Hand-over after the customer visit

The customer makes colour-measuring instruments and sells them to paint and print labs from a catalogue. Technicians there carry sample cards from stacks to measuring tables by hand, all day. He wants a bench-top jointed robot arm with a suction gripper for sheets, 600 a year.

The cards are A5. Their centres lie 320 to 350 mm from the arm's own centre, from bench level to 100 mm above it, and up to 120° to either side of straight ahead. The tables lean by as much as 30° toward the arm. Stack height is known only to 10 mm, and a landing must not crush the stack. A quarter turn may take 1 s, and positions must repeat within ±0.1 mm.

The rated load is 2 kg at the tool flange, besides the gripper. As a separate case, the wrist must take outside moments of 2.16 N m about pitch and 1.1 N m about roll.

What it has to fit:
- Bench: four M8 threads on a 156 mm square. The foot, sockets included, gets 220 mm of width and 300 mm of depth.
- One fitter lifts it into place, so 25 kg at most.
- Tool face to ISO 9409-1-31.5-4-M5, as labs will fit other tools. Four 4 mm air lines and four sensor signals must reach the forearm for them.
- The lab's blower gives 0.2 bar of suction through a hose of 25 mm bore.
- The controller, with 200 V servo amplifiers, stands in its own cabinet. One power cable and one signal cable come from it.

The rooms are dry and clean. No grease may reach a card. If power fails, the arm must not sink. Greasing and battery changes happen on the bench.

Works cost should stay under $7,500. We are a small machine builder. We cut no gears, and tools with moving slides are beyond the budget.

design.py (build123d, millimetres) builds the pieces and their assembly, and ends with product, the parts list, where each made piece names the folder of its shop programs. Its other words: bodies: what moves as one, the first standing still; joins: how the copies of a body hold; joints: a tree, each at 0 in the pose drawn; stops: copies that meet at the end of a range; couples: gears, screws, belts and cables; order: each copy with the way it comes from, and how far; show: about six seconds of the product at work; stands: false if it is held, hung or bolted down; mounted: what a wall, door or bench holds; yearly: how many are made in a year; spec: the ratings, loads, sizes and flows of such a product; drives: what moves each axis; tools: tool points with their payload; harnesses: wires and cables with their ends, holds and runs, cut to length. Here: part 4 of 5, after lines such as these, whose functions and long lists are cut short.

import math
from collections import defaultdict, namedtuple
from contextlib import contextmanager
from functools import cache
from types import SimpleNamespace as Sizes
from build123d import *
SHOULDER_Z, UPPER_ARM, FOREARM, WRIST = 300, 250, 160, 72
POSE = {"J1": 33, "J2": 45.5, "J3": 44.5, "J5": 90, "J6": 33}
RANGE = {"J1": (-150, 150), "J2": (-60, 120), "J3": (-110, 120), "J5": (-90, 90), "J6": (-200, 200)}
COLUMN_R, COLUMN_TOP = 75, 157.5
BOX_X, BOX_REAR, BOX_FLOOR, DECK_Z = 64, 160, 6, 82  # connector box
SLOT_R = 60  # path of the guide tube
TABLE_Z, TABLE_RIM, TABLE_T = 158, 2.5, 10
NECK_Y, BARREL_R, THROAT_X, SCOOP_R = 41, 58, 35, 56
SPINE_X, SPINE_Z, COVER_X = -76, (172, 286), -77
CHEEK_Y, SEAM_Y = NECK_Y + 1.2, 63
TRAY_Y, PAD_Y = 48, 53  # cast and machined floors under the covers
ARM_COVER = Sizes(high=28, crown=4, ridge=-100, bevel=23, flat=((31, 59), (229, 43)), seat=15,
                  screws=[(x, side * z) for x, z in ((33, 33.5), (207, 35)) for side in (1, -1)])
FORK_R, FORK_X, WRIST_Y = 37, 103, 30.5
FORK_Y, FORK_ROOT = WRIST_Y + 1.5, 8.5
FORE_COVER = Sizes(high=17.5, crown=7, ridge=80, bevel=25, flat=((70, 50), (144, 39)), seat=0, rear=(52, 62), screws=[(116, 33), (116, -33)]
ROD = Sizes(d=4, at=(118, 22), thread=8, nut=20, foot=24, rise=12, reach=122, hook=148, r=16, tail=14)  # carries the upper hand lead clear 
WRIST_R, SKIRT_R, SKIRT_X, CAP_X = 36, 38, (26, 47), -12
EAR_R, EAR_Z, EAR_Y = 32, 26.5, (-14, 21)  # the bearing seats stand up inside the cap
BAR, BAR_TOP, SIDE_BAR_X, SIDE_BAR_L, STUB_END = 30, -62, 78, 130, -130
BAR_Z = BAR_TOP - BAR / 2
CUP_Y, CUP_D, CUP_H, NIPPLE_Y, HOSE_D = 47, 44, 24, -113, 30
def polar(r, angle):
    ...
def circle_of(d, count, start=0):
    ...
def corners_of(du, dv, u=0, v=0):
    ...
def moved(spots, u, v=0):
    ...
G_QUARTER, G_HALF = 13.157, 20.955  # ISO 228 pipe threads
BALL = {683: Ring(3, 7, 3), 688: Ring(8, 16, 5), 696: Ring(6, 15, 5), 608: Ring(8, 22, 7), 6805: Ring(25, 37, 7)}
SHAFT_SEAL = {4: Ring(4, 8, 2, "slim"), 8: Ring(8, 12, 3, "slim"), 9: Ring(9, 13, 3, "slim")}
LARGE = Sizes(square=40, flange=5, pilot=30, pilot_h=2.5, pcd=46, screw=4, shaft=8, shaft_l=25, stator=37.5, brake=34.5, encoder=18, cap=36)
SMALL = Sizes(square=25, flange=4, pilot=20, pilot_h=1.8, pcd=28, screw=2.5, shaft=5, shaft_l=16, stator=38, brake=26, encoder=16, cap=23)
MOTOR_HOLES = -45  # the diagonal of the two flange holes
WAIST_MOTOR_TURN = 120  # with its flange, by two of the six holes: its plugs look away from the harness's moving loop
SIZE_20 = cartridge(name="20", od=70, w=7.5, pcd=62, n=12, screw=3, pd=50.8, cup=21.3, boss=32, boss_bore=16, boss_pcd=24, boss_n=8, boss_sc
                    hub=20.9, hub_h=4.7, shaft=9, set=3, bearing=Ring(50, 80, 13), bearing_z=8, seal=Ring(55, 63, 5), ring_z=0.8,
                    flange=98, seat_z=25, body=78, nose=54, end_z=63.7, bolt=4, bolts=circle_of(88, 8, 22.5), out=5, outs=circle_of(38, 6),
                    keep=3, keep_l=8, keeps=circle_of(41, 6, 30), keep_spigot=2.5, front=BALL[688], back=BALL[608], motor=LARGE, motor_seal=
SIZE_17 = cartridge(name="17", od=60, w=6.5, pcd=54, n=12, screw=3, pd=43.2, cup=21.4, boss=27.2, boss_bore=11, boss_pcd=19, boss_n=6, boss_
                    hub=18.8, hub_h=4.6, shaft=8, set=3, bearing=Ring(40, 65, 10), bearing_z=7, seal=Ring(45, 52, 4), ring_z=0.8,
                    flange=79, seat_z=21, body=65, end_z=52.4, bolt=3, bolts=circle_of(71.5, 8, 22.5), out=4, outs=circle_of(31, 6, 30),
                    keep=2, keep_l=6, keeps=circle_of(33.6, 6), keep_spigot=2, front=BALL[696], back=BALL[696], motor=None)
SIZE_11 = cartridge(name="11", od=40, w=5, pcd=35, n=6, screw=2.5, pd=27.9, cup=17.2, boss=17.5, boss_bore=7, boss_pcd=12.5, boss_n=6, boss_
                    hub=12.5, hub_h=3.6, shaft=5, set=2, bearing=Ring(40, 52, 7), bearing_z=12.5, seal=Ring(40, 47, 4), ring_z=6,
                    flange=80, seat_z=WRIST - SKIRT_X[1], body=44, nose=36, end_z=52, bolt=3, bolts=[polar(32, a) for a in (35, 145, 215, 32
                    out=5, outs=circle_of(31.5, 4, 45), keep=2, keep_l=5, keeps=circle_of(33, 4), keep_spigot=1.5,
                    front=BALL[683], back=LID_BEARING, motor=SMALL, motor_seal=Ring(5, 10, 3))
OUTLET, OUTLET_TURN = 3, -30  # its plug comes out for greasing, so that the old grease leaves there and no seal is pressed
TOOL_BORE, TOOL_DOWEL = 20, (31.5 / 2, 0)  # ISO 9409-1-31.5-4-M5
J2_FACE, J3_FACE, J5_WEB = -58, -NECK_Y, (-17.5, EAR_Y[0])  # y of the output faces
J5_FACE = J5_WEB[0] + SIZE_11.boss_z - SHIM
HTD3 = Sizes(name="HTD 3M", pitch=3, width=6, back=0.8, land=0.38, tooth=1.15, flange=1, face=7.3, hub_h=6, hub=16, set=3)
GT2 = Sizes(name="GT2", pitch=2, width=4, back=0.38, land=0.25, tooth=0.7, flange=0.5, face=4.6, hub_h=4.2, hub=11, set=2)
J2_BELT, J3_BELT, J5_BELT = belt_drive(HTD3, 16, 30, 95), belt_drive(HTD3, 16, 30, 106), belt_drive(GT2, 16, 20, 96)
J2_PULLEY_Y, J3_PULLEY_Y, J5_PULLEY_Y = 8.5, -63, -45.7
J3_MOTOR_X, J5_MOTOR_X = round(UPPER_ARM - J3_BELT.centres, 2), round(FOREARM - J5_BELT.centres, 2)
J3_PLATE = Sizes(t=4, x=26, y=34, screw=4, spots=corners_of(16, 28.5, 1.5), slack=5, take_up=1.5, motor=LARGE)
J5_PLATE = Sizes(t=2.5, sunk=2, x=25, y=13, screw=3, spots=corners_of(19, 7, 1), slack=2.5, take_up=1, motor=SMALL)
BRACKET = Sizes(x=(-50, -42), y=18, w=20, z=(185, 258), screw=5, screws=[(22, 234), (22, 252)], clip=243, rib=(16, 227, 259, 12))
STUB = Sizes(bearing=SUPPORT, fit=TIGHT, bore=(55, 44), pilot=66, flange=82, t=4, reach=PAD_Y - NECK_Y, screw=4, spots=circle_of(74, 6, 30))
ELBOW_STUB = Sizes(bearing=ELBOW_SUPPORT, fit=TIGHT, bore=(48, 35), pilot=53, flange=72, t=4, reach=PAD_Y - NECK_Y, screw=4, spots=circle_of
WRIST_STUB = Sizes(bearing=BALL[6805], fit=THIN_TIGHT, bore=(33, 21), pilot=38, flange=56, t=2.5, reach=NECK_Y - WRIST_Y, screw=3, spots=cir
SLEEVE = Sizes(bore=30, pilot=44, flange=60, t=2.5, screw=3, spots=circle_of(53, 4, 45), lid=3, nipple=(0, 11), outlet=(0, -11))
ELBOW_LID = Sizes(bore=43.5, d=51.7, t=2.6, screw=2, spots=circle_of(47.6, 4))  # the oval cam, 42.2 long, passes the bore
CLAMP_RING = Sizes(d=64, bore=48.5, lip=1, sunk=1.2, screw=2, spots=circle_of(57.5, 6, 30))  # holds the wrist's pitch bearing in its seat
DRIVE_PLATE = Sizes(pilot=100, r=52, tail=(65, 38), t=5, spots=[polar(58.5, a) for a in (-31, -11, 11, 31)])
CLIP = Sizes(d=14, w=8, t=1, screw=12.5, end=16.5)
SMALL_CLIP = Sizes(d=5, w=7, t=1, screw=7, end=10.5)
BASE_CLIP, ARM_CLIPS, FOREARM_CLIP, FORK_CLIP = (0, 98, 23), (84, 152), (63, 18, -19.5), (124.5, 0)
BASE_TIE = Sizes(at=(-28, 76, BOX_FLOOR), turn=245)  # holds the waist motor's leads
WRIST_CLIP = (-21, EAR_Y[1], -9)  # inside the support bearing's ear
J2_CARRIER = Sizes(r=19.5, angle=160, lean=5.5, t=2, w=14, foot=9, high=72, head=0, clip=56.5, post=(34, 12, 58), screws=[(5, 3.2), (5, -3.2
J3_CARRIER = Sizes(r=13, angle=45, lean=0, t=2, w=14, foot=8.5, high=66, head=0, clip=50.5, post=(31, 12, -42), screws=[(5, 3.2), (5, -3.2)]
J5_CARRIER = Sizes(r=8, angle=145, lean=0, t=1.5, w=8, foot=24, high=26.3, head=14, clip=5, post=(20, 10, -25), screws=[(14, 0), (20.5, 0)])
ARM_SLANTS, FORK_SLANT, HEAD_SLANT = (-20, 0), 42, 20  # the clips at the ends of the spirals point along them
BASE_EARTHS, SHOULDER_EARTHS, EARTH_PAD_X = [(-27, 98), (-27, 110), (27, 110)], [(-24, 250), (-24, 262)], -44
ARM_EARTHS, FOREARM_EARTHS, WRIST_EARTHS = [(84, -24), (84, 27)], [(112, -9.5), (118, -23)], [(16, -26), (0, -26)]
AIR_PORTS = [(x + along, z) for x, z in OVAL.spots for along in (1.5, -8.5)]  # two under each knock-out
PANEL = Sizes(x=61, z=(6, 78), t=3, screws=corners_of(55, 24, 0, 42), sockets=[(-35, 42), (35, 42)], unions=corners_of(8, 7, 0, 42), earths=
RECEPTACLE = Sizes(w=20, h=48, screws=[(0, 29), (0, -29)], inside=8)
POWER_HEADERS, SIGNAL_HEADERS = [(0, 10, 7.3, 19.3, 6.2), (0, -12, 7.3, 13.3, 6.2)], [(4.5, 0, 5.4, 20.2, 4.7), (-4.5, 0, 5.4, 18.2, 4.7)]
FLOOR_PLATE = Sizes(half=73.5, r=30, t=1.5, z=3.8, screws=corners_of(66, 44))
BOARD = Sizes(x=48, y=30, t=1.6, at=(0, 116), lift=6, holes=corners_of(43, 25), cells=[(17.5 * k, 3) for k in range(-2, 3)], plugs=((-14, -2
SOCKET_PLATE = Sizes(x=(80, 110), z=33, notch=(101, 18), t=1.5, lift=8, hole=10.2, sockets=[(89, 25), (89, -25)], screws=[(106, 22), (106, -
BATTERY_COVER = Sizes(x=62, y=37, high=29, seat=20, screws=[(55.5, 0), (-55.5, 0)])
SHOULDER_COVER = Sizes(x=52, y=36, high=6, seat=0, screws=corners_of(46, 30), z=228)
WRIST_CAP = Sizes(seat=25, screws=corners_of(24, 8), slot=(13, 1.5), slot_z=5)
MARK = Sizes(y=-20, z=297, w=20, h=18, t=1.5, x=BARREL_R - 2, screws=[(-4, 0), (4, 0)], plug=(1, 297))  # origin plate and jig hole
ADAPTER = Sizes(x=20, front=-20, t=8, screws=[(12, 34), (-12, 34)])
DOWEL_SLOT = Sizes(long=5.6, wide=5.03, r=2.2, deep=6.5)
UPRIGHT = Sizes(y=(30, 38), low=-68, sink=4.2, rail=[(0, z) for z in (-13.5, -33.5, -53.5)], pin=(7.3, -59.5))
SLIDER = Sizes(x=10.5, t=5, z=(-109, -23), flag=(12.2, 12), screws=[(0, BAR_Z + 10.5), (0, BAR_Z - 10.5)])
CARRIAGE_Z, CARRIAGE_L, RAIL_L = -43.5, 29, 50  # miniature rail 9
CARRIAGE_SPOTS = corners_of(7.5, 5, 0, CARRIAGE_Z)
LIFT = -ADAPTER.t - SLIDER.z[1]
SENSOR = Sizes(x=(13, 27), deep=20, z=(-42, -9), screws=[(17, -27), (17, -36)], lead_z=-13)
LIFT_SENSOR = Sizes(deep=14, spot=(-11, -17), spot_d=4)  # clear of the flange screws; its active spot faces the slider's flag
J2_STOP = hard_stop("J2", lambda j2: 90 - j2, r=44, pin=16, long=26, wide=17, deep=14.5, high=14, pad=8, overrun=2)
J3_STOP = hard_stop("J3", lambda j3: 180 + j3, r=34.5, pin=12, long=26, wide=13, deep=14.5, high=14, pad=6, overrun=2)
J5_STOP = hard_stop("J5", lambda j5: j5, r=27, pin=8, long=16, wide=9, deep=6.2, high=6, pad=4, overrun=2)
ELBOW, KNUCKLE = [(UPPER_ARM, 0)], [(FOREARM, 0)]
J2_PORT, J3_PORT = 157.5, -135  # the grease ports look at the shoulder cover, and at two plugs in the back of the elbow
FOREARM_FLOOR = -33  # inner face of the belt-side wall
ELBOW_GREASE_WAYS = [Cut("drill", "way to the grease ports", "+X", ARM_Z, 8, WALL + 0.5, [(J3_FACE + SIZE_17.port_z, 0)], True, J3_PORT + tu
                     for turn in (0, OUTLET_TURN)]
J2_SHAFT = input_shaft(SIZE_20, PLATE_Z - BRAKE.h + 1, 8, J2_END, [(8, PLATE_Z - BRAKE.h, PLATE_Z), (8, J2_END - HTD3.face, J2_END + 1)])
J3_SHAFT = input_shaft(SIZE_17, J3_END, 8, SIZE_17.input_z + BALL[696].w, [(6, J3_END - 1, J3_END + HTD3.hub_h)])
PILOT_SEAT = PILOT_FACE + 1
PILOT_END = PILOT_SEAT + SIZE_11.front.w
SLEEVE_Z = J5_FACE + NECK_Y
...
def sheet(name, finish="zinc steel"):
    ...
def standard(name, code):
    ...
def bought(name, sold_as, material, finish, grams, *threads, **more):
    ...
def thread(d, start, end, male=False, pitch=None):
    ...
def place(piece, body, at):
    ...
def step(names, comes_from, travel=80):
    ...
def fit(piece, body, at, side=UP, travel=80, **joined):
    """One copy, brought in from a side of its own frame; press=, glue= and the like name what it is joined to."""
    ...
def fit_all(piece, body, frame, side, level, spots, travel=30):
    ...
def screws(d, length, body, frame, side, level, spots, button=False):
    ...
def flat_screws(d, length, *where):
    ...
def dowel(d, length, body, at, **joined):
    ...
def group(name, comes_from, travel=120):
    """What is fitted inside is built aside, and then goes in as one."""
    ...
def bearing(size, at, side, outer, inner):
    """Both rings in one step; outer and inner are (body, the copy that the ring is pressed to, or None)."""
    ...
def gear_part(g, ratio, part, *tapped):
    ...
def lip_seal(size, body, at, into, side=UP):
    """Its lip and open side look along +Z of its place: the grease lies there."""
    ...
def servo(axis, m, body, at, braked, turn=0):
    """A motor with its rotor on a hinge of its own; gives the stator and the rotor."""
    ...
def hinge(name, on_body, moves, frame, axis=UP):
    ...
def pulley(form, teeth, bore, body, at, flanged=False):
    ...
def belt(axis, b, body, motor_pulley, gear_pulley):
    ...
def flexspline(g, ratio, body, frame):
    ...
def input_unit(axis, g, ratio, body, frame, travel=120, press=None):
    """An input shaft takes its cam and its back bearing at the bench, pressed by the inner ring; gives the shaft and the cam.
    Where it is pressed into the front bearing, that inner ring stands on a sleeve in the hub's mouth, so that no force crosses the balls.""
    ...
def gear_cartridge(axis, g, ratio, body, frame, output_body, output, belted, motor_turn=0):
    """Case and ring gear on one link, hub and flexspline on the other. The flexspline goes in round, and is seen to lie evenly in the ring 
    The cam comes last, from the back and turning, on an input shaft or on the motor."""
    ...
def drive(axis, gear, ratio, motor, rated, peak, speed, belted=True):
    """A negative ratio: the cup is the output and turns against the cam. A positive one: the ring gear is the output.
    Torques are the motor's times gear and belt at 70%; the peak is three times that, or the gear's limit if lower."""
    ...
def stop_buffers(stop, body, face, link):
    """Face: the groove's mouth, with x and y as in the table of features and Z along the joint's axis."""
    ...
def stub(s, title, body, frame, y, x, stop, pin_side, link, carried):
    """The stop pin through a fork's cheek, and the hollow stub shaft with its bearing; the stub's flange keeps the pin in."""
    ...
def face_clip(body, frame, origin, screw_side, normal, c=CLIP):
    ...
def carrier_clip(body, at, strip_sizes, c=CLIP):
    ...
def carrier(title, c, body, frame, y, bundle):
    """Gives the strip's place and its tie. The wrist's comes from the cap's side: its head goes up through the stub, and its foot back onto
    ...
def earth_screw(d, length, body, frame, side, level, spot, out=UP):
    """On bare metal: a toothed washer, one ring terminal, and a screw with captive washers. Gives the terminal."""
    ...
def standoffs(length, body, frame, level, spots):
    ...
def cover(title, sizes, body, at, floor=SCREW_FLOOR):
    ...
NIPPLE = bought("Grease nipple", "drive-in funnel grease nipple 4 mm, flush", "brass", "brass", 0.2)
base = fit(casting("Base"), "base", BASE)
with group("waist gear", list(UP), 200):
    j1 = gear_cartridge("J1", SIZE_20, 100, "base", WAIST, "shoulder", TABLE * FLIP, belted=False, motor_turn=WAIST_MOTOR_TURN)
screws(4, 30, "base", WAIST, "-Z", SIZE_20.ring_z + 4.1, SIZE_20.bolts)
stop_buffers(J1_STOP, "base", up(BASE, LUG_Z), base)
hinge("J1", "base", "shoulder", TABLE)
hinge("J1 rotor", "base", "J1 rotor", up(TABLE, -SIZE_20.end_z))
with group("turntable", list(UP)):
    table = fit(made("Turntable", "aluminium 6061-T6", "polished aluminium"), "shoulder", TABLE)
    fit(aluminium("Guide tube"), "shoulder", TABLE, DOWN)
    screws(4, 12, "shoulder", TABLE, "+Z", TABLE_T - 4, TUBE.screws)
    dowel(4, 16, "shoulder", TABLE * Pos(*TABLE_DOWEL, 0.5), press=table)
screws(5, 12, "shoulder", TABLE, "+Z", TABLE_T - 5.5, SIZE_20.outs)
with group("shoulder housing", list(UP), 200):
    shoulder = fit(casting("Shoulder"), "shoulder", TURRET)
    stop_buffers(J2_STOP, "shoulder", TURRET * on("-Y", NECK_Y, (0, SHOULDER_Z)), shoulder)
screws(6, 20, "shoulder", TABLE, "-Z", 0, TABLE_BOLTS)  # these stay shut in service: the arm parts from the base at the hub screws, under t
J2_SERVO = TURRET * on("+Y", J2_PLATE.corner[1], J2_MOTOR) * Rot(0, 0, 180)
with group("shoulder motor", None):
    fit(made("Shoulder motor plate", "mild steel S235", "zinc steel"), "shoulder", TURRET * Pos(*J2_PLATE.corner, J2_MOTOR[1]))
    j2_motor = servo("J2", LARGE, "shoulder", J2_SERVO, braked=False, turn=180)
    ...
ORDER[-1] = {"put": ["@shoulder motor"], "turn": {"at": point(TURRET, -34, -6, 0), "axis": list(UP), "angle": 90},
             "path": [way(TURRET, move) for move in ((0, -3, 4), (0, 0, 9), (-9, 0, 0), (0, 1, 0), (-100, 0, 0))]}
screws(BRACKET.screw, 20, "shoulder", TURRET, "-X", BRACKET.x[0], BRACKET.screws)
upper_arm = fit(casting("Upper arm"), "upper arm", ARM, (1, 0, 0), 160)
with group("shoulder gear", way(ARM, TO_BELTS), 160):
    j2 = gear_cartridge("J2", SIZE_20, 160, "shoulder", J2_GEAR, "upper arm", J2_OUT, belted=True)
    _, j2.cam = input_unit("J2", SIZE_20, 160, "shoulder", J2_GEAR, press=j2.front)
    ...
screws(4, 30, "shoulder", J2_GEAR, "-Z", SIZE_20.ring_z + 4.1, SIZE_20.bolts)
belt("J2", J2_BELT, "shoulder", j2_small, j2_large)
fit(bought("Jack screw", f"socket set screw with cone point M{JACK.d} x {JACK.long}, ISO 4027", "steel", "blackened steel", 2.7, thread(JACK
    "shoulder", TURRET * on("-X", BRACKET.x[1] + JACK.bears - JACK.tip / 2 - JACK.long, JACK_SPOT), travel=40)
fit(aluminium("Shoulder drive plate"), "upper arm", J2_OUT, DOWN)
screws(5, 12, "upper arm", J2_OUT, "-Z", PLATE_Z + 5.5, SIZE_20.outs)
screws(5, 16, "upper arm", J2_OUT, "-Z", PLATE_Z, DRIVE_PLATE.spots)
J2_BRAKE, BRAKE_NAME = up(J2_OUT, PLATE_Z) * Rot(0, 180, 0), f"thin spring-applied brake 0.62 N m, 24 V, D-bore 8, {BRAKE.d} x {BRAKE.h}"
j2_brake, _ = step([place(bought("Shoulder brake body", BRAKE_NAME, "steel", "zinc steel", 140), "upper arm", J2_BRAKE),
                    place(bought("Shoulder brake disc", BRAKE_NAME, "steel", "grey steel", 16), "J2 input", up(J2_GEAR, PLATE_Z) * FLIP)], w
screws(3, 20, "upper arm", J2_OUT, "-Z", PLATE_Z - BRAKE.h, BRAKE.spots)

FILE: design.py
HUB_STRIP, hub_tie = carrier("Shoulder harness carrier", J2_CARRIER, "shoulder", NECK, J2_FACE + SHOULDER_LID_Z, 13)
stub(STUB, "Stub shaft", "upper arm", ARM, PAD_Y, 0, J2_STOP, 1, upper_arm, "shoulder")
hinge("J2", "shoulder", "upper arm", ARM, TO_CABLES)
hinge("J2 input", "shoulder", "J2 input", ARM, TO_CABLES)
hinge("J2 rotor", "shoulder", "J2 rotor", J2_SERVO)
drive("J2", j2, -160, j2_motor, 33, 92, 90)

# ---- Elbow and forearm
J3_GEAR, J3_OUT = FORE * on("+Y", J3_FACE) * Rot(0, 0, J3_PORT), ARM * on("+Y", J3_FACE, *ELBOW)
with group("forearm", way(FORE, (1, 0, 0)), 160):
    forearm = fit(casting("Forearm"), "forearm", FORE)
    stop_buffers(J3_STOP, "forearm", FORE * on("-Y", NECK_Y), forearm)
    air_fittings = fit_all(bought("Air fitting", "push-in pneumatic fitting M5, 4 mm tube, round body, 10 bar", "brass", "nickel", 3, thread(5, (0, 0, 0), (0, 0, -3.5), True)),
                           "forearm", FORE, "+Y", FOREARM_FLOOR, AIR_PORTS)
    fit_all(standard("Set screw M5x4", "ISO4026 M5x4"), "forearm", FORE, "-Y", -NECK_Y, AIR_PORTS)
    with group("elbow gear", way(FORE, TO_BELTS)):
        j3 = gear_cartridge("J3", SIZE_17, 100, "forearm", J3_GEAR, "upper arm", J3_OUT, belted=True)
    screws(3, 25, "forearm", J3_GEAR, "-Z", SIZE_17.ring_z + 3.1, SIZE_17.bolts)
_, j3.cam = input_unit("J3", SIZE_17, 100, "forearm", J3_GEAR, 160, press=j3.front)
fit(aluminium("Elbow drive flange"), "upper arm", J3_OUT, DOWN)
screws(4, 16, "upper arm", J3_OUT, "-Z", -FLANGE_L / 2, SIZE_17.outs)
screws(4, 14, "upper arm", J3_OUT, "-Z", -FLANGE_L, ELBOW_STUB.spots)
fit(aluminium("Elbow gear lid"), "forearm", J3_GEAR)
screws(ELBOW_LID.screw, 6, "forearm", J3_GEAR, "+Z", ELBOW_LID_Z, ELBOW_LID.spots)
ELBOW_STRIP, elbow_tie = carrier("Elbow harness carrier", J3_CARRIER, "forearm", FORE, J3_FACE + ELBOW_LID_Z, 12)
stub(ELBOW_STUB, "Elbow stub shaft", "upper arm", ARM, PAD_Y, UPPER_ARM, J3_STOP, -1, upper_arm, "forearm")
J3_SLIDE = ARM * on("-Y", -PAD_Y, (J3_MOTOR_X, 0))
J3_SERVO = J3_SLIDE * Rot(0, 0, 180)
with group("elbow motor", way(ARM, TO_BELTS), 130):
    fit(made("Elbow motor plate", "mild steel S235", "zinc steel"), "upper arm", J3_SLIDE)
    j3_motor = servo("J3", LARGE, "upper arm", J3_SERVO, braked=True)
    screws(4, 10, "upper arm", J3_SERVO, "-Z", -LARGE.flange, circle_of(LARGE.pcd, 2, MOTOR_HOLES))
    j3_small = pulley(HTD3, J3_BELT.small, LARGE.shaft, "J3 rotor", up(J3_SERVO, -J3_PULLEY_Y - PAD_Y), flanged=True)
j3_large = pulley(HTD3, J3_BELT.large, BALL[696].d, "J3 input", up(J3_GEAR, J3_PULLEY_Y - J3_FACE) * FLIP)
belt("J3", J3_BELT, "upper arm", j3_small, j3_large)
screws(4, 12, "upper arm", J3_SLIDE, "+Z", J3_PLATE.t, J3_PLATE.spots)
hinge("J3", "upper arm", "forearm", FORE, TO_CABLES)
hinge("J3 input", "upper arm", "J3 input", FORE, TO_CABLES)
hinge("J3 rotor", "upper arm", "J3 rotor", J3_SERVO, DOWN)
drive("J3", j3, 101, j3_motor, 21, 54, 135)

# ---- Wrist pitch
J5_GEAR, J5_OUT = FORE * on("-Y", J5_FACE, *KNUCKLE), HAND * on("-Y", J5_FACE)
with group("wrist housing", way(FORE, (1, 0, 0))):
    wrist = fit(casting("Wrist housing"), "wrist", HAND)
    _, j5_main = bearing(SIZE_11.bearing, up(J5_OUT, WRIST_SLEEVE.start), UP, ("wrist", wrist), ("forearm", None))
    clamp_face = HAND * on("-Y", -WRIST_Y)
    fit(steel("Wrist clamp ring"), "wrist", clamp_face)
    flat_screws(2, 8, "wrist", clamp_face, "+Z", CLAMP_RING.lip, CLAMP_RING.spots)
    stop_buffers(J5_STOP, "wrist", HAND * on("-Y", WRIST_Y), wrist)
fit(steel("Wrist gear sleeve"), "forearm", J5_GEAR, glue=j5_main)  # slides into the inner ring on retaining compound, so that no press force crosses the balls
screws(3, 10, "forearm", J5_GEAR, "+Z", SLEEVE_Z + SLEEVE.t, SLEEVE.spots)
stub(WRIST_STUB, "Wrist stub shaft", "forearm", FORE, NECK_Y, FOREARM, J5_STOP, 1, forearm, "wrist")
WRIST_STRIP, knuckle_tie = carrier("Wrist harness carrier", J5_CARRIER, "wrist", HAND, EAR_Y[1] - J5_CARRIER.t, 5)
j5 = Sizes(cup=flexspline(SIZE_11, 100, "wrist", J5_OUT))
with group("wrist gear pilot", way(J5_OUT), 60):
    pilot = fit(steel("Wrist gear pilot"), "wrist", J5_OUT)
    bearing(SIZE_11.front, up(J5_OUT, PILOT_SEAT), UP, ("wrist", pilot), ("J5 input", None))
screws(SIZE_11.boss_screw, 10, "wrist", J5_OUT, "+Z", PILOT_END, SIZE_11.boss_spots)
fit(gear_part(SIZE_11, 100, "Circular spline"), "forearm", up(J5_GEAR, SIZE_11.spline_z))
_, j5.cam = input_unit("J5", SIZE_11, 100, "forearm", J5_GEAR)  # slides into the front bearing, as the lid slides over the back one
with group("wrist gear lid", way(J5_GEAR)):
    lid = fit(aluminium("Wrist gear lid"), "forearm", J5_GEAR)
    lip_seal(SHAFT_SEAL[4], "forearm", up(J5_GEAR, LID_END) * FLIP, lid, DOWN)
    fit(NIPPLE, "forearm", J5_GEAR * on("+Z", LID_Z, SLEEVE.nipple), press=lid)
    fit(bought("Lid outlet plug", f"miniature screw plug M{OUTLET} with hexagon head", "brass", "nickel", 0.5, thread(OUTLET, (0, 0, 0), (0, 0, -PLUG_L), True)),
        "forearm", J5_GEAR * on("+Z", LID_Z, SLEEVE.outlet), travel=10)
screws(2.5, 12, "forearm", J5_GEAR, "+Z", LID_Z, SIZE_11.spline_spots)
J5_SERVO = FORE * on("-Y", J5_PLATE.sunk - NECK_Y, (J5_MOTOR_X, 0))
with group("wrist motor", way(FORE, TO_BELTS)):
    fit(sheet("Wrist motor plate"), "forearm", J5_SERVO)
    j5_motor = servo("J5", SMALL, "forearm", J5_SERVO, braked=True)
    screws(2.5, 8, "forearm", J5_SERVO, "-Z", -SMALL.flange, circle_of(SMALL.pcd, 2, MOTOR_HOLES))
    j5_small = pulley(GT2, J5_BELT.small, SMALL.shaft, "J5 rotor", FORE * on("-Y", J5_PULLEY_Y, (J5_MOTOR_X, 0)), flanged=True)
j5_large = pulley(GT2, J5_BELT.large, SIZE_11.back.d, "J5 input", FORE * on("-Y", J5_PULLEY_Y, *KNUCKLE))
belt("J5", J5_BELT, "forearm", j5_small, j5_large)
screws(3, 8, "forearm", J5_SERVO, "+Z", J5_PLATE.t, J5_PLATE.spots)
hinge("J5", "forearm", "wrist", HAND, TO_CABLES)
hinge("J5 input", "forearm", "J5 input", up(J5_GEAR, SIZE_11.spline_z), DOWN)
hinge("J5 rotor", "forearm", "J5 rotor", J5_SERVO, DOWN)
drive("J5", j5, -100, j5_motor, 4.2, 11, 180)

# ---- Tool roll
with group("roll gear", way(ROLL, DOWN)):
    j6 = gear_cartridge("J6", SIZE_11, 100, "wrist", ROLL * Rot(0, 0, 180), "flange", TOOL, belted=False, motor_turn=180)
screws(3, 25, "wrist", ROLL, "-Z", SIZE_11.ring_z + 3.1, SIZE_11.bolts)
hinge("J6", "wrist", "flange", up(TOOL, SIZE_11.bearing_z), DOWN)
hinge("J6 rotor", "wrist", "J6 rotor", up(ROLL, SIZE_11.end_z), DOWN)
drive("J6", j6, -100, j6.motor, 3.3, 10, 210, belted=False)

# ---- Tie mount for the waist motor's leads: it goes in through the back of the connector box
TIE_BASE = bought("Tie mount", "adhesive cable tie mount 10 x 10", "pa6", "black plastic", 0.2)
WAIST_TIE = Pos(*BASE_TIE.at) * Rot(0, 0, BASE_TIE.turn)
waist_tie = place(TIE_BASE, "base", WAIST_TIE)
ORDER.append({"put": [waist_tie], "path": [[0, 0, 25], [0, 100, 0]]})
JOINS.append([waist_tie, base, "glue"])

# ---- Connector plate and hand sockets
PANEL_Y = BOX_REAR + PANEL.t
with group("connector plate", [0, 1, 0], 40):
    panel = fit(sheet("Connector plate"), "base", on("-Y", PANEL_Y))
    power_socket, signal_socket = (fit(bought(f"{title} receptacle", f"keyed rectangular panel receptacle, {rating}", "PBT", "black plastic", 35), "base", on("+Y", PANEL_Y, spot))
                                   for title, rating, spot in zip(("Power", "Signal"), ("21 ways, 600 V 9 A", "36 ways, 50 V 3 A"), PANEL.sockets))
    screws(3, 5, "base", BASE, "+Y", PANEL_Y + 2, [p for spot in PANEL.sockets for p in moved(RECEPTACLE.screws, *spot)], button=True)
    UNION_NAME = "push-in bulkhead union, 4 mm tube, M8x0.75, 10 bar"
    unions = fit_all(bought("Bulkhead union", UNION_NAME, "brass", "nickel", 7, thread(8, (0, 0, 0), (0, 0, -PANEL.t - UNION_IN), True, 0.75)), "base", BASE, "+Y", PANEL_Y, PANEL.unions)
    fit_all(bought("Bulkhead nut", "panel nut M8x0.75, 10 across flats", "brass", "nickel", 1, thread(8, (0, 0, 0), (0, 0, 3), pitch=0.75)), "base", BASE, "-Y", BOX_REAR, PANEL.unions)
    earth_screw(4, 10, "base", BASE, "+Y", PANEL_Y, PANEL.earths[0])  # for the ring terminal of the site's earth lead
    panel_earth = earth_screw(4, 6, "base", BASE, "-Y", BOX_REAR, PANEL.earths[1], DOWN)
screws(4, 10, "base", BASE, "+Y", PANEL_Y, PANEL.screws, button=True)
SOCKET_FACE = FORE * on("+Y", NECK_Y + SOCKET_PLATE.lift)
HAND_SOCKETS, SOCKET_NAME = [SOCKET_FACE * Pos(x, -z) for x, z in SOCKET_PLATE.sockets], "circular connector M8 A, 4 pins, panel, rear mount, 30 V, 3 A"
BEFORE_HARNESS = standoffs(SOCKET_PLATE.lift, "forearm", SOCKET_FACE, -SOCKET_PLATE.lift, SOCKET_PLATE.screws)[-1]

# ---- Earth screws and clips close on the laid harness: in the base through the deck's window, in the shoulder through the rear one
EARTHS = {axis: [earth_screw(d, 2 * d + 2, *seat, spot, out) for spot, out in zip(spots, outs)] for axis, d, seat, spots, outs in (
    ("J1", 4, ("base", BASE, "+Z", BASE_CLIP[2]), BASE_EARTHS, [(-0.6, 0.8, 0), TO_CABLES, TO_CABLES]),
    ("J2", 4, ("shoulder", TURRET, "-X", EARTH_PAD_X), SHOULDER_EARTHS, [TO_CABLES, TO_CABLES]),
    ("J3", 4, ("upper arm", ARM, "+Y", SEAM_Y), ARM_EARTHS, [ALONG, ALONG]),
    ("J5", 4, ("forearm", FORE, "+Y", NECK_Y), FOREARM_EARTHS, [BACK, (-0.866, 0, 0.5)]),
    ("J6", 3, ("wrist", HAND, "-X", CAP_X), WRIST_EARTHS, [(0, -0.6, 0.8), (0, -0.6, 0.8)]))}
base_clip = face_clip("base", BASE, BASE_CLIP, (1, 0, 0), UP)
shoulder_clip = face_clip("shoulder", TURRET, (BRACKET.x[0], BRACKET.y - CLIP.screw, BRACKET.clip), TO_CABLES, (-1, 0, 0))
arm_clips = [face_clip("upper arm", ARM * Pos(x, SEAM_Y, CLIP.screw) * Rot(0, slant, 0), (0, 0, -CLIP.screw), UP, TO_CABLES) for x, slant in zip(ARM_CLIPS, ARM_SLANTS)]
forearm_clip = face_clip("forearm", FORE, FOREARM_CLIP, DOWN, TO_CABLES)
fork_clip = face_clip("forearm", FORE * Pos(FORK_CLIP[0], NECK_Y, FORK_CLIP[1]) * Rot(0, FORK_SLANT, 0), (0, 0, -SMALL_CLIP.screw), UP, TO_CABLES, SMALL_CLIP)
wrist_clip = face_clip("wrist", HAND, WRIST_CLIP, DOWN, TO_BELTS, SMALL_CLIP)
hub_clip = carrier_clip("shoulder", HUB_STRIP, J2_CARRIER)
elbow_clip = carrier_clip("forearm", ELBOW_STRIP, J3_CARRIER)
knuckle_clip = carrier_clip("wrist", WRIST_STRIP, J5_CARRIER, SMALL_CLIP)
with group("hand sockets", way(SOCKET_FACE), 40):
    fit(sheet("Hand socket plate"), "forearm", SOCKET_FACE)
    hand_sockets = step([place(bought("Hand socket", SOCKET_NAME, "brass", "nickel", 5.8, thread(M8_SOCKET.thread, (0, 0, 0), (0, 0, M8_SOCKET.face), True, M8_SOCKET.pitch)),
                               "forearm", at) for at in HAND_SOCKETS], way(SOCKET_FACE, DOWN), 20)
    fit_all(bought("Hand socket nut", "panel nut M10x0.75, 12 across flats", "brass", "nickel", 1, thread(M8_SOCKET.thread, (0, 0, 0), (0, 0, M8_SOCKET.nut[1]), pitch=M8_SOCKET.pitch)),
            "forearm", SOCKET_FACE, "+Z", SOCKET_PLATE.t, SOCKET_PLATE.sockets)
screws(3, 6, "forearm", SOCKET_FACE, "+Z", SOCKET_PLATE.t, SOCKET_PLATE.screws, button=True)

# ---- Battery board
DECK = Pos(*BOARD.at, DECK_Z)
standoffs(BOARD.lift, "base", DECK, 0, BOARD.holes)
with group("battery board", list(UP), 60):
    board = fit(made("Battery board", "FR4", "green"), "base", up(DECK, BOARD.lift))
    for spot in BOARD.cells:
        seat = DECK * Pos(*spot, BOARD.lift + BOARD.t)
        holder = fit(bought("Cell holder", "board holder for one half AA cell", "PA6", "black plastic", 3), "base", seat, solder=board)
        fit(bought("Backup cell", "primary lithium cell ER14250, half AA, 3.6 V, not rechargeable", "steel", "#5b3a8c plastic", 9), "base",
            up(seat, CELL_Z) * Rot(-90, 0, 0), (0, -1, 0), snap=holder)
screws(3, 6, "base", DECK, "+Z", BOARD.lift + BOARD.t, BOARD.holes, button=True)

# ---- Covers
ARM_SIDES = [ARM * on("-Y", -SEAM_Y), ARM * on("+Y", SEAM_Y)]
CAP = HAND * on("-X", CAP_X)
standoffs(ARM_COVER.seat - DRIVE_PLATE.t, "upper arm", ARM_SIDES[0], DRIVE_PLATE.t, ARM_COVER.screws[:2])
standoffs(ARM_COVER.seat, "upper arm", ARM_SIDES[0], 0, ARM_COVER.screws[2:])
standoffs(ARM_COVER.seat, "upper arm", ARM_SIDES[1], 0, ARM_COVER.screws)
standoffs(WRIST_CAP.seat, "wrist", CAP, 0, WRIST_CAP.screws)
standoffs(BATTERY_COVER.seat, "base", DECK, 0, BATTERY_COVER.screws)
fit(sheet("Floor plate"), "base", on("-Z", FLOOR_PLATE.z), travel=20)
screws(4, 8, "base", BASE, "-Z", FLOOR_PLATE.z - FLOOR_PLATE.t, FLOOR_PLATE.screws, button=True)
HOLE_PLUG = bought("Grease hole plug", "barbed rubber hole plug 8 mm", "rubber NBR", "light grey rubber", 0.3)
for turn in (0, -OUTLET_TURN):
    fit(HOLE_PLUG, "base", Rot(0, 0, turn) * on("+Y", COLUMN_R, (0, TABLE_Z - SIZE_20.port_z)), travel=10, press=base)
for cut in ELBOW_GREASE_WAYS:
    fit(HOLE_PLUG, "forearm", FORE * mouths(cut)[0], travel=10, press=forearm)
fit(HOLE_PLUG, "wrist", HAND * on("-Z", -SKIRT_R, (WRIST - SIZE_11.port_z, 0)), travel=10, press=wrist)
cover("Battery cover", BATTERY_COVER, "base", DECK)
cover("Shoulder cover", SHOULDER_COVER, "shoulder", TURRET * on("-X", COVER_X, (0, SHOULDER_COVER.z)))
for at in ARM_SIDES:
    cover("Arm cover", ARM_COVER, "upper arm", at)
cover("Forearm belt cover", FORE_COVER, "forearm", FORE * on("-Y", -NECK_Y), FORE_FLOOR)
cover("Forearm cable cover", FORE_COVER, "forearm", FORE * on("+Y", NECK_Y), FORE_FLOOR)
ROD_FOOT = FORE * Pos(ROD.at[0], NECK_Y, ROD.at[1])
with group("cable support", way(FORE, TO_CABLES), 40):  # the long nut locks it, and stands out of the cover for a spanner
    cable_support = fit(made("Cable support", "alloy steel 42CrMo4", "blackened steel"), "forearm", ROD_FOOT)
    fit(bought("Coupling nut", f"coupling nut M{ROD.d} x {ROD.nut}, 7 across flats, steel", "steel", "blackened steel", 4.7, thread(ROD.d, (0, 0, 0), (0, 0, ROD.nut))),
        "forearm", ROD_FOOT * on("+Y", 0), DOWN, 35)
PIECES["Cable support"]["threads"] = [thread(ROD.d, (0, ROD.nut + 2, 0), (0, -ROD.thread, 0), True)]
PIECES["Forearm"]["threads"] = [thread(ROD.d, (ROD.at[0], NECK_Y, ROD.at[1]), (ROD.at[0], FORK_Y, ROD.at[1]))]
cover("Wrist cap", WRIST_CAP, "wrist", CAP)
fit(sheet("Origin plate", "#7d7973 zinc steel"), "shoulder", TURRET * on("+X", MARK.x, (MARK.y, MARK.z)) * Rot(0, 0, 90), travel=20)
screws(2, 5, "shoulder", TURRET, "+X", MARK.x + MARK.t, moved(MARK.screws, MARK.y, MARK.z))
screws(4, 6, "shoulder", TURRET, "+X", BARREL_R - 1, [MARK.plug], button=True)

# ---- Gripper
SLIDE, FRAME = TOOL * Pos(0, UPRIGHT.y[0], 0), up(TOOL, BAR_Z)
NIPPLE_SEAT = FRAME * Pos(0, NIPPLE_Y, BAR / 2) * Rot(0, 0, 30)
RAIL_NAME = "profile rail and carriage miniature 9, tapped rail, 50 long, 1.86 kN"
with group("gripper mount", way(TOOL, DOWN), 40):
    upright = fit(aluminium("Gripper upright"), "flange", TOOL)
    stop_pin = dowel(3, 14, "flange", TOOL * on("-Y", UPRIGHT.y[1], UPRIGHT.pin), press=upright)
    _, carriage = step([place(bought("Slide rail", RAIL_NAME, "steel", "ground steel", 19, *[thread(4, (x, 0, z), (x, -5, z)) for x, z in UPRIGHT.rail]), "flange", SLIDE),
                        place(bought("Slide carriage", RAIL_NAME, "steel", "ground steel", 16, *[thread(3, (x, -10, z), (x, -7, z)) for x, z in CARRIAGE_SPOTS]), "suction frame", SLIDE)],
                       way(TOOL, (0, -1, 0)))
    screws(4, 8, "flange", TOOL, "+Y", UPRIGHT.y[1] - UPRIGHT.sink, UPRIGHT.rail)
    adapter = fit(aluminium("Gripper adapter"), "flange", TOOL)
    screws(4, 16, "flange", TOOL, "+Z", 0, ADAPTER.screws, button=True)
    dowel(5, 14, "flange", TOOL * Pos(*TOOL_DOWEL, -DOWEL_SLOT.deep))
screws(5, 10, "flange", TOOL, "-Z", 5.2 - ADAPTER.t, SIZE_11.outs)
lift_sensor = fit(bought("Lift sensor", "inductive proximity switch 24 V, side-sensing, 1.5 mm on all metals, block 14 x 14 x 33", "PBT", "#25292e plastic", 13), "flange", SLIDE, (0, -1, 0))
screws(3, 14, "flange", TOOL, "-Y", UPRIGHT.y[0] - LIFT_SENSOR.deep + 6, [(-x, z) for x, z in SENSOR.screws])
sheet_sensor = fit(bought("Sheet sensor", "diffuse photoelectric switch 24 V, 100 mm range, block 14 x 20 x 33", "PBT", "#25292e plastic", 18), "flange", TOOL * Pos(0, UPRIGHT.y[1], 0), (0, 1, 0))
screws(3, 20, "flange", TOOL, "+Y", UPRIGHT.y[1] + SENSOR.deep - 6, SENSOR.screws)
SENSOR_TIE = TOOL * on("+X", SENSOR.x[1], (UPRIGHT.y[1] + SENSOR.deep / 2, SENSOR.lead_z - 6)) * Rot(0, 0, -120)
sensor_tie = fit(TIE_BASE, "flange", SENSOR_TIE, travel=10, glue=sheet_sensor)
with group("suction frame", way(TOOL, (0, -1, 0))):
    cross_bar = fit(made("Cross bar", "PVC", GREY_PVC), "suction frame", FRAME)
    slider = fit(aluminium("Gripper slider"), "suction frame", TOOL, (0, 1, 0))
    screws(3, 12, "suction frame", TOOL, "+Y", BAR / 2 + SLIDER.t, SLIDER.screws)
    fit(made("Hose bar", "PVC", GREY_PVC), "suction frame", FRAME, (0, -1, 0), glue=cross_bar)
    for title, hand in (("Left side bar", -1), ("Right side bar", 1)):
        fit(made(title, "PVC", GREY_PVC), "suction frame", FRAME * Pos(hand * SIDE_BAR_X, 0, 0), (hand, 0, 0), glue=cross_bar)
    fit_all(bought("Port plug", "screw plug G1/4, PVC", "PVC", GREY_PVC, 1.3, thread(G_QUARTER, (0, 0, 0), (0, 0, -8), True)),
            "suction frame", FRAME, "+Y", SIDE_BAR_L / 2, [(SIDE_BAR_X, 0), (-SIDE_BAR_X, 0)])
    CUP = bought("Suction cup", "vacuum suction cup 44 mm, flat, nitrile, G1/4 male, 50 N", "rubber NBR", "black rubber", 17, thread(G_QUARTER, (0, 0, 0), (0, 0, CUP_STUD), True))
    step([place(CUP, "suction frame", FRAME * Pos(x, y, -BAR / 2)) for x, y in corners_of(SIDE_BAR_X, CUP_Y)], way(TOOL, DOWN), 20)
    hose_nipple = fit(bought("Hose nipple", "hose nipple G1/2 x 25 with strainer, PVC", "PVC", GREY_PVC, 20, thread(G_HALF, (0, 0, 0), (0, 0, -9), True)),
                      "suction frame", NIPPLE_SEAT)
    fit(bought("Hose cuff", "soft end of a spiral hose of 25 bore, moulded on by the hose's maker", "TPU", "#e9e4e6 plastic", 7), "suction frame", NIPPLE_SEAT, press=hose_nipple)
fit_all(standard("Washer M3", "ISO7089 M3"), "suction frame", TOOL, "-Y", BAR / 2, CARRIAGE_SPOTS)
screws(3, 8, "suction frame", TOOL, "-Y", BAR / 2 - PLAIN_WASHER[3].w, CARRIAGE_SPOTS, button=True)
# The frame hangs on the stop pin by its weight, with the slider's flag 4 below the sensor's spot. Lifted by 7, the flag covers the spot from 0.8 away.
JOINTS.append({"name": "gripper lift", "type": "slide", "on": "flange", "moves": "suction frame", "at": point(SLIDE, 0, -5, CARRIAGE_Z), "axis": way(TOOL),
               "range": [0, LIFT], "holds_by": "load"})

# ======== Wiring. The controller stands in a cabinet of its own; its stop circuit cuts the phases and the brakes' supply.
# Motor phases: five servo amplifiers, 200 V, 0.9 A and 2.7 A peak (50 W), 0.4 A and 1.2 A peak (15 W): power receptacle, arm harness, 600 V plugs at both its ends.
# Earth: an AWG20 wire from the power receptacle to each link, 0.05 ohm at most; a tail from a second screw to that link's motor; a strap from the connector plate to the base.
# Brakes J1, J2, J3, J5: one controller output each, 24 V, 0.25 A: signal receptacle, arm harness, and a plug of its own at each brake, apart from the phases.
# Encoders: 5 V, 0.1 A and an RS-485 pair each, in a screened cable of their own: signal receptacle, signal link, battery board, arm harness.
# Turn counters: 3.6 V, 30 uA each, from the five cells through diodes on the battery board, inside the same screens.
# Hand: 24 V, 0.2 A, and four inputs, beside the brakes to the two hand sockets; the lift and sheet sensors' leads plug in there.
# Air: four tubes from the bulkhead unions to the forearm's plugged ports. Suction: a hose from the blower behind the bench.
# The arm harness is finished and tested at the bench: its plugs pass the stubs and the guide tube, so that it unplugs in the base when the arm comes off.
ENCODER_NETS = {axis: ["+5V", "GND", "BACKUP", f"{axis}_A", f"{axis}_B", "SCREEN"] for axis in RANGE}
ENCODER_COLOURS = ("red", "black", "violet", "blue", "white", "shield")
STRIPPED = dict(zip(RANGE, ("waist", "motor2", "block", "lid", "cap")))  # where each encoder cable's jacket ends; cores and drain wire go on to the plug
HAND_NETS = [["HAND_24V", f"IN{k}", "HAND_0V", f"IN{k - 1}"] for k in (2, 4)]
SIGNAL_NETS = ["+5V", "GND", *[net for nets in ENCODER_NETS.values() for net in nets[3:]], "GND"]
ARM_NETS = [net for nets in ENCODER_NETS.values() for net in nets]
HAND_COLOURS = ("brown", "white", "blue", "black")


def mouth(copy, at, by, **more):
    return {"on": copy, "by": by, "at": point(at), "out": way(at), "row": way(at, ALONG), **more}


def breakout(frame, xyz, along):
    return {"at": point(frame, *xyz), "along": way(frame, along)}


def strip(body, frame, xyz, along):
    return {"by": "strip", "body": body, **breakout(frame, xyz, along)}


def led(frame, *spots):
    return [point(frame, *spot) for spot in spots]


def spiral(frame, x, angles, radii, heights):
    """Inward round a pitch axis that lies at x, from a clip under the cover to the clip on the carrier."""
    (start, end), (outer, inner), (low, high) = angles, radii, heights
    count, spots = int(abs(end - start) / 45), []
    for share in (k / count for k in range(count)):
        u, v = polar(outer + (inner - outer) * share ** 2, start + (end - start) * share)
        spots.append((x + u, low + (high - low) * share, v))
    return led(frame, *spots)


def arm_wires():
    power, tails, control = [], [], []
    for axis in RANGE:
        amps = 0.4 if axis in ("J5", "J6") else 0.9
        power += [(f"{axis}_{phase}", f"{axis}.{pin}", f"AWG26 PTFE flex 600 V {colour}", amps) for pin, (phase, colour) in enumerate(zip("UVW", ("red", "white", "black")), 1)]
        power += [("PE", f"{axis}pe.1", "AWG20 PTFE flex green-yellow", 0)]
        tails += [["PE", f"{axis}tail.1", f"{axis}.4", "AWG22 PTFE flex green-yellow"]]
        brake_pins = () if axis == "J6" else (f"{axis}b.1", f"{axis}b.2")
        control += [(f"{axis}_BRAKE{pole}", pin, f"AWG28 PTFE flex 600 V {colour}", 0.25) for pole, pin, colour in zip("+-", brake_pins, ("orange", "grey"))]
    control += [(net, f"hand{k}.{pin}", f"AWG28 PTFE flex 600 V {colour}", 0.1) for k, nets in enumerate(HAND_NETS, 1) for pin, (net, colour) in enumerate(zip(nets, HAND_COLOURS), 1)]
    tails += [[net, f"{end}.{pin}", f"{axis}e.{pin}", "AWG28 PTFE flex " + colour.replace("shield", "green"), 0.1 * (pin < 3)]
              for axis, end in STRIPPED.items() for pin, (net, colour) in enumerate(zip(ENCODER_NETS[axis], ENCODER_COLOURS), 1)]
    return [[net, f"{plug}.{pin}", *rest] for plug, wires in (("power", power[:12]), ("power2", power[12:]), ("control", control)) for pin, (net, *rest) in enumerate(wires, 1)] + tails


def encoder_cable(axis):
    first = ARM_NETS.index(f"{axis}_A") - 3
    cores = [[net, str(first + pin), str(pin), colour, 0.1 * (pin < 3)] for pin, (net, colour) in enumerate(zip(ENCODER_NETS[axis], ENCODER_COLOURS), 1)]
    return {"kind": "5x0.08 screened robot cable, twisted pairs, PTFE", "d": 2.6, "from": "board", "to": STRIPPED[axis], "cores": cores}


def data_pair(axis):
    cores = [[net, str(pin), str(pin), colour, 0] for pin, (net, colour) in enumerate(zip(ENCODER_NETS[axis][3:], ENCODER_COLOURS[3:]), SIGNAL_NETS.index(f"{axis}_A") + 1)]
    return {"kind": "2x0.08 screened twisted pair, PTFE", "d": 2, "from": "signal", "to": "board", "cores": cores}


def sleeved(*via):
    return {"via": list(via), "cover": "braid"}


def solder_cups(socket, at):
    back = at * on("-Z", -M8_SOCKET.tail - M8_SOCKET.cups)
    return mouth(socket, back, "solder", pins={str(pin): point(back, *spot, 0) for pin, spot in zip((1, 2, 4, 3), M8_SOCKET.pins)})


ARM_POWER, WRIST_POWER, SIGNAL_MOUTH, CONTROL_MOUTH = (on("-Y", BOX_REAR - RECEPTACLE.inside, (x + header[0], z - header[1])) * Rot(0, 0, 90)
                                                       for (x, z), headers in zip(PANEL.sockets, (POWER_HEADERS, SIGNAL_HEADERS)) for header in headers)
J2_LOOP = led(ARM, (53, 69, -13), (19, 64, -18), (-11, 62, -4), (-13, 65, 27), (17, 72, 34), (36, 77, 8), (25, 79, -23), (-7, 79, -30), (-25, 77, -4))
J3_LOOP = spiral(ARM, UPPER_ARM, (-90, J3_CARRIER.angle - POSE["J3"] + 360), (31, 21), (68, 77))
J5_LOOP = spiral(FORE, FOREARM, (-110, J5_CARRIER.angle - POSE["J5"] + 367), (33, 21), (49, 49))
ARM_HARNESS = {
    "name": "Arm", "after": BEFORE_HARNESS,

    "ends": {"power": mouth(power_socket, ARM_POWER, "Micro-Fit 2x6"), "power2": mouth(power_socket, WRIST_POWER, "Micro-Fit 2x4"),
             "control": mouth(signal_socket, CONTROL_MOUTH, "JST PHD 2x8"), "board": {"board": board, "ref": "J1"},
             "waist": strip("base", Rot(0, 0, WAIST_MOTOR_TURN), (0, 38, 50), UP), "motor2": strip("shoulder", TURRET, (-54, -22, 224), DOWN), "block": strip("upper arm", ARM, (86, -8, 0), TO_BELTS),
             "lid": strip("forearm", FORE, (76, 27, -20), ALONG), "cap": strip("wrist", HAND, (-32, 17.5, -9), BACK),
             **{axis + kind: ring for axis, rings in EARTHS.items() for kind, ring in zip(("pe", "tail"), rings)},
             **{axis: mouth(*ends["power"], "Micro-Fit 2x2") for axis, ends in MOTOR_ENDS.items()},
             **{axis + "e": mouth(*ends["encoder"], "JST PH 6") for axis, ends in MOTOR_ENDS.items()},
             **{axis + "b": mouth(*ends["brake"], "JST PH 2") for axis, ends in MOTOR_ENDS.items() if "brake" in ends},
             "J2b": mouth(j2_brake, J2_BRAKE * BRAKE_MOUTH, "JST PH 2"),
             **{f"hand{k}": solder_cups(name, at) for k, (name, at) in enumerate(zip(hand_sockets, HAND_SOCKETS), 1)},
             **{f"in{k}": mouth(name, on("-Y", BOX_REAR - UNION_IN, spot), "fitting") for k, (name, spot) in enumerate(zip(unions, PANEL.unions), 1)},
             **{f"out{k}": mouth(name, FORE * on("+Y", FOREARM_FLOOR + FITTING_H, spot), "fitting", after=name) for k, (name, spot) in enumerate(zip(air_fittings, AIR_PORTS), 1)}},
    "holds": {"box": breakout(BASE, (0, 114, 31), TO_BELTS), "base": base_clip, "floor": {"tie": waist_tie, **breakout(WAIST_TIE, (0, 0, TIE_MOUNT_H + 2), ALONG)}, "shoulder": shoulder_clip,
              "arm1": arm_clips[0], "window": breakout(ARM, (102, 71, 4), ALONG), "arm2": arm_clips[1], "forearm": forearm_clip, "fork": fork_clip, "wrist": wrist_clip,
              "hub": hub_clip, "elbow": elbow_clip, "knuckle": knuckle_clip, "post2": hub_tie, "post3": elbow_tie, "post5": knuckle_tie},
    "runs": [["power", 50, "box"], ["power2", 60, "box"], ["control", 60, "box"], ["J1pe", 45, "box"], ["J1tail", 36, "box"], ["board", 90, *led(BASE, (-14, 108, 62), (-8, 132, 52)), "box"],
             *[[f"in{k}", length, "box"] for k, length in enumerate((43, 43, 37, 37), 1)], ["box", 16, "base"],
             ["box", 55, *led(BASE, (-13, 98, 22)), "floor", 122, *led(BASE, (-43, 30, 9), (-40, -2, 14), (-34, -17, 32)), "waist"], ["waist", 28, "J1"], ["waist", 30, "J1e"], ["waist", 34, "J1b"],
             sleeved("base", 393, *led(BASE, (8, 70, 28), (38, 39, 27), (52, 14, 46), (40, 37, 70), (8, 58, 84)), *led(TURRET, (-SLOT_R, 0, 105), (-SLOT_R, 0, 170)), "shoulder"),
             ["shoulder", 105, *led(TURRET, (-60, -2, 264), (-63, -16, 260), (-60, -20, 240)), "motor2"], ["motor2", 43, "J2"], ["motor2", 26, "J2e"],
             ["shoulder", 32, "J2pe"], ["shoulder", 43, "J2tail"],
             sleeved("hub", 66, *led(NECK, (-8, 70, 21), (5, 54, 15)), "post2", 105, *led(NECK, (-8, 29, -16), (-28, 21, -22), (-50, 12, -33)), "shoulder"), sleeved("arm1", 334, *J2_LOOP, "hub"),
             ["arm1", 14, "window"], ["window", 100, *led(ARM, (110, 60, 0), (102, 42, 0), (88, 24, 0)), "block"], ["block", 28, "J3"], ["block", 32, "J3e"], ["window", 36, "J3pe"], ["window", 34, "J3tail"],
             ["block", 34, "J3b"], ["block", 121, *led(ARM, (88, -48, 0), (84, -68, 0), (60, -76, 0)), "J2b"], ["window", 50, "arm2"],
             sleeved("arm2", 327, *J3_LOOP, "elbow"), sleeved("elbow", 63, *led(FORE, (-2, 72, 20), (-11, 58, 8)), "post3", 86, *led(FORE, (5, 28, -8), (26, 21, -5)), "forearm"),
             *[["forearm", length, *led(FORE, (82, 12, -21), (70, -1, -19), (60, 2, 0), (68, 10, 20), (x, 1, z)), f"out{k}"] for k, length, (x, z) in zip((1, 2), (148, 140), AIR_PORTS)],
             ["forearm", 62, "out3"], ["forearm", 58, "out4"], ["forearm", 13, "lid"],
             ["lid", 47, *led(FORE, (81, 38, -16), (78, 51, -7)), "J5"], ["lid", 45, *led(FORE, (83, 38, -16), (82, 50, -11)), "J5e"], ["lid", 50, *led(FORE, (86, 38, -16), (89, 51, -8)), "J5b"],
             ["lid", 90, *led(FORE, (90, 22, -17), (96, 18, -10), (96, 18, 10), (91, 24, 23)), "hand1"], ["lid", 70, *led(FORE, (84, 14, -18), (88, 0, -22), (92, 10, -28)), "hand2"],
             ["lid", 38, *led(FORE, (89, 36, -16), (96, 44, -14)), "J5pe"], ["lid", 42, *led(FORE, (89, 36, -16), (97, 44, -16), (104, 44, -16)), "J5tail"], ["lid", 60, *led(FORE, (90, 32, -17), (97, 43, -6), (107, 45, 1)), "fork"],
             sleeved("fork", 309, *J5_LOOP, "knuckle"), sleeved("knuckle", 41, *led(HAND, (-15, 51, -2), (-4, 50, -6)), "post5", 43, *led(HAND, (1, 26, -2), (-9, 19, -7)), "wrist"), ["wrist", 11, "cap"],
             ["cap", 38, *led(HAND, (-48, 9, -5)), "J6"], ["cap", 33, *led(HAND, (-46, 12, -5)), "J6e"], ["cap", 28, "J6pe"], ["cap", 45, "J6tail"]],
    "wires": arm_wires(),
    "cables": [{"kind": "PU hose", "d": 4, "from": f"in{k}", "to": f"out{k}"} for k in (1, 2, 3, 4)] + [encoder_cable(axis) for axis in RANGE],
}
PANEL_STRAP = {
    "name": "Earth strap", "after": BEFORE_HARNESS, "ends": {"plate": {**panel_earth, "after": panel_earth["on"]}, "base": EARTHS["J1"][2]},
    "runs": [["plate", 62, *led(BASE, (19, 154, 38), (23, 138, 26)), "base"]], "wires": [["PE", "plate.1", "base.1", "AWG16 flex green-yellow"]],
}
SIGNAL_LINK = {
    "name": "Signal link", "after": BEFORE_HARNESS,
    "ends": {"signal": mouth(signal_socket, SIGNAL_MOUTH, "JST PHD 2x9"), "board": {"board": board, "ref": "J2"}},
    "runs": [["signal", 105, "board"]],
    "wires": [[net, f"signal.{pin}", f"board.{pin}", "AWG26 PTFE " + ("red" if net == "+5V" else "black"), 0.5] for pin, net in enumerate(SIGNAL_NETS, 1) if net in ("+5V", "GND")],
    "cables": [data_pair(axis) for axis in RANGE],
}


def sensor_lead(name, k, sensor, gland, run, **holds):
    """From an M8 plug to the sensor, in a loop that gives J5 and J6 their travel: a cable on the support, sleeved wires in the short loop."""
    ends = {"plug": mouth(hand_sockets[k], up(HAND_SOCKETS[k], M8_SOCKET.face), "M8 4", keyed="by lead length"), "sensor": mouth(sensor, gland, "lead")}
    if not holds:
        return {"name": name, "ends": ends, "runs": [{"via": ["plug", *run, "sensor"], "cover": "sleeve"}],
                "wires": [[net, f"plug.{pin}", f"sensor.{pin}", "AWG26 flex black", 0.05] for pin, net in enumerate(HAND_NETS[k], 1)]}
    cores = [[net, str(pin), str(pin), colour, 0.05] for pin, (net, colour) in enumerate(zip(HAND_NETS[k], HAND_COLOURS), 1)]
    return {"name": name, "ends": ends, "holds": holds, "runs": [["plug", *run, "sensor"]],
            "cables": [{"kind": "4x0.14 robot cable, black", "d": 3.8, "from": "plug", "to": "sensor", "cores": cores}]}


# Both loops are long enough for the whole travel of J5 and J6
GLAND_X, BESIDE_ROD = (ADAPTER.x + SENSOR.x[1]) / 2, -ROD.d / 2 - 2
LIFT_LEAD = sensor_lead("Lift sensor lead", 0, lift_sensor, SLIDE * on("+Y", 0, (-GLAND_X, SENSOR.lead_z)),
                        [63, "root", 44, "arm", 67, *led(ROD_FOOT * ROD_ARM, (8, ROD.reach + 18, 0)), "hook", 415, *led(FORE, (250, 88, 32), (272, 34, -16), (200, 44, -58)), "gripper",
                         125, *led(TOOL, (26, 74, -28), (0, 85, -28), (-20, 66, -18))],
                        root={"tie": cable_support, **breakout(ROD_FOOT * ROD_ARM, (BESIDE_ROD, ROD.reach - 50, 0), TO_CABLES)},
                        arm={"tie": cable_support, **breakout(ROD_FOOT * ROD_ARM, (BESIDE_ROD, ROD.reach - 7, 0), TO_CABLES)},
                        hook={"tie": cable_support, **breakout(ROD_FOOT * ROD_TAIL, (BESIDE_ROD, ROD.tail - 6, 0), TO_CABLES)},
                        gripper={"tie": sensor_tie, **breakout(SENSOR_TIE, (0, 0, TIE_MOUNT_H + 2), BACK)})
SHEET_LEAD = sensor_lead("Sheet sensor lead", 1, sheet_sensor, TOOL * on("+Y", UPRIGHT.y[1] + SENSOR.deep, (GLAND_X, SENSOR.lead_z)),
                         [350, *led(FORE, (86, 130, -26), (50, 165, -24), (15, 160, -45), (35, 115, -72), (90, 80, -83))])
# One spiral hose of 25 bore; its soft end grips the nipple's barbs. Beyond that end it is drawn smooth, at the mean diameter of its ribs
# The blower, with the valve that lets the sheet go, is a machine of its own.
SUCTION_HOSE = {
    "name": "Suction hose",
    "ends": {"gripper": mouth(hose_nipple, up(NIPPLE_SEAT, BARB_HEX), "fitting"), "blower": {"by": "open", "at": [58, 470, 20], "out": [-0.342, 0, 0.94]}},
    "runs": [["gripper", 1585, [178, -392, 459], [152, -355, 544], [123, -310, 607], [92, -250, 657], [52, -180, 698], [12, -100, 721], [-24, 20, 725], [-47, 130, 705],
              [-50, 300, 623], [-40, 380, 534], [-28, 420, 457], [-12, 465, 250], "blower"]],
    "cables": [{"kind": "white spiral PU hose 28x25", "d": 28, "from": "gripper", "to": "blower"}],
}
HARNESSES = [ARM_HARNESS, PANEL_STRAP, SIGNAL_LINK, LIFT_LEAD, SHEET_LEAD, SUCTION_HOSE]


def copies(name, piece):
    return [at * piece for at in PLACES[name]]


if __name__ == "__main__":
    assembly = Compound(children=[
        *copies("Base", make_base()),  # Base
        *copies("Gear case 20", make_gear_case(SIZE_20)),  # Gear case 20
        *copies("Output hub 20", make_output_hub(SIZE_20)),  # Output hub 20
        *copies("Retainer 20", make_retainer(SIZE_20)),  # Retainer 20
        *copies("Flexspline washer 20", make_flexspline_washer(SIZE_20)),  # Flexspline washer 20
        *copies("Bearing ring 20", make_bearing_ring(SIZE_20)),  # Bearing ring 20
        *copies("Motor flange 20", make_motor_flange(SIZE_20)),  # Motor flange 20
        *copies("Turntable", make_turntable()),  # Turntable
        *copies("Guide tube", make_guide_tube()),  # Guide tube
        *copies("Motor bracket", make_motor_bracket()),  # Motor bracket
        *copies("Shoulder motor plate", make_shoulder_motor_plate()),  # Shoulder motor plate
        *copies("Shoulder", make_shoulder()),  # Shoulder
        *copies("Upper arm", make_upper_arm()),  # Upper arm
        *copies("J2 input shaft", make_input_shaft(J2_SHAFT)),  # J2 input shaft
        *copies("Shoulder gear lid", make_shoulder_gear_lid()),  # Shoulder gear lid
        *copies("Shoulder drive plate", make_drive_plate()),  # Shoulder drive plate
        *copies("Stub shaft", make_stub_shaft(STUB)),  # Stub shaft
        *copies("Shoulder harness carrier", make_carrier(J2_CARRIER)),  # Shoulder harness carrier
        *copies("Forearm", make_forearm()),  # Forearm
        *copies("Gear case 17", make_gear_case(SIZE_17)),  # Gear case 17
        *copies("Output hub 17", make_output_hub(SIZE_17)),  # Output hub 17
        *copies("Retainer 17", make_retainer(SIZE_17)),  # Retainer 17
        *copies("Flexspline washer 17", make_flexspline_washer(SIZE_17)),  # Flexspline washer 17
        *copies("Bearing ring 17", make_bearing_ring(SIZE_17)),  # Bearing ring 17
        *copies("Elbow drive flange", make_drive_flange()),  # Elbow drive flange
        *copies("J3 input shaft", make_input_shaft(J3_SHAFT)),  # J3 input shaft
        *copies("Elbow gear lid", make_elbow_gear_lid()),  # Elbow gear lid
        *copies("Elbow stub shaft", make_stub_shaft(ELBOW_STUB)),  # Elbow stub shaft
        *copies("Elbow harness carrier", make_carrier(J3_CARRIER)),  # Elbow harness carrier
        *copies("Elbow motor plate", make_motor_plate(J3_PLATE)),  # Elbow motor plate
        *copies("Wrist housing", make_wrist_housing()),  # Wrist housing
        *copies("Wrist clamp ring", make_wrist_clamp_ring()),  # Wrist clamp ring
        *copies("Wrist gear sleeve", make_wrist_sleeve()),  # Wrist gear sleeve
        *copies("Wrist stub shaft", make_stub_shaft(WRIST_STUB)),  # Wrist stub shaft
        *copies("Wrist harness carrier", make_carrier(J5_CARRIER)),  # Wrist harness carrier
        *copies("Wrist gear pilot", make_wrist_gear_pilot()),  # Wrist gear pilot
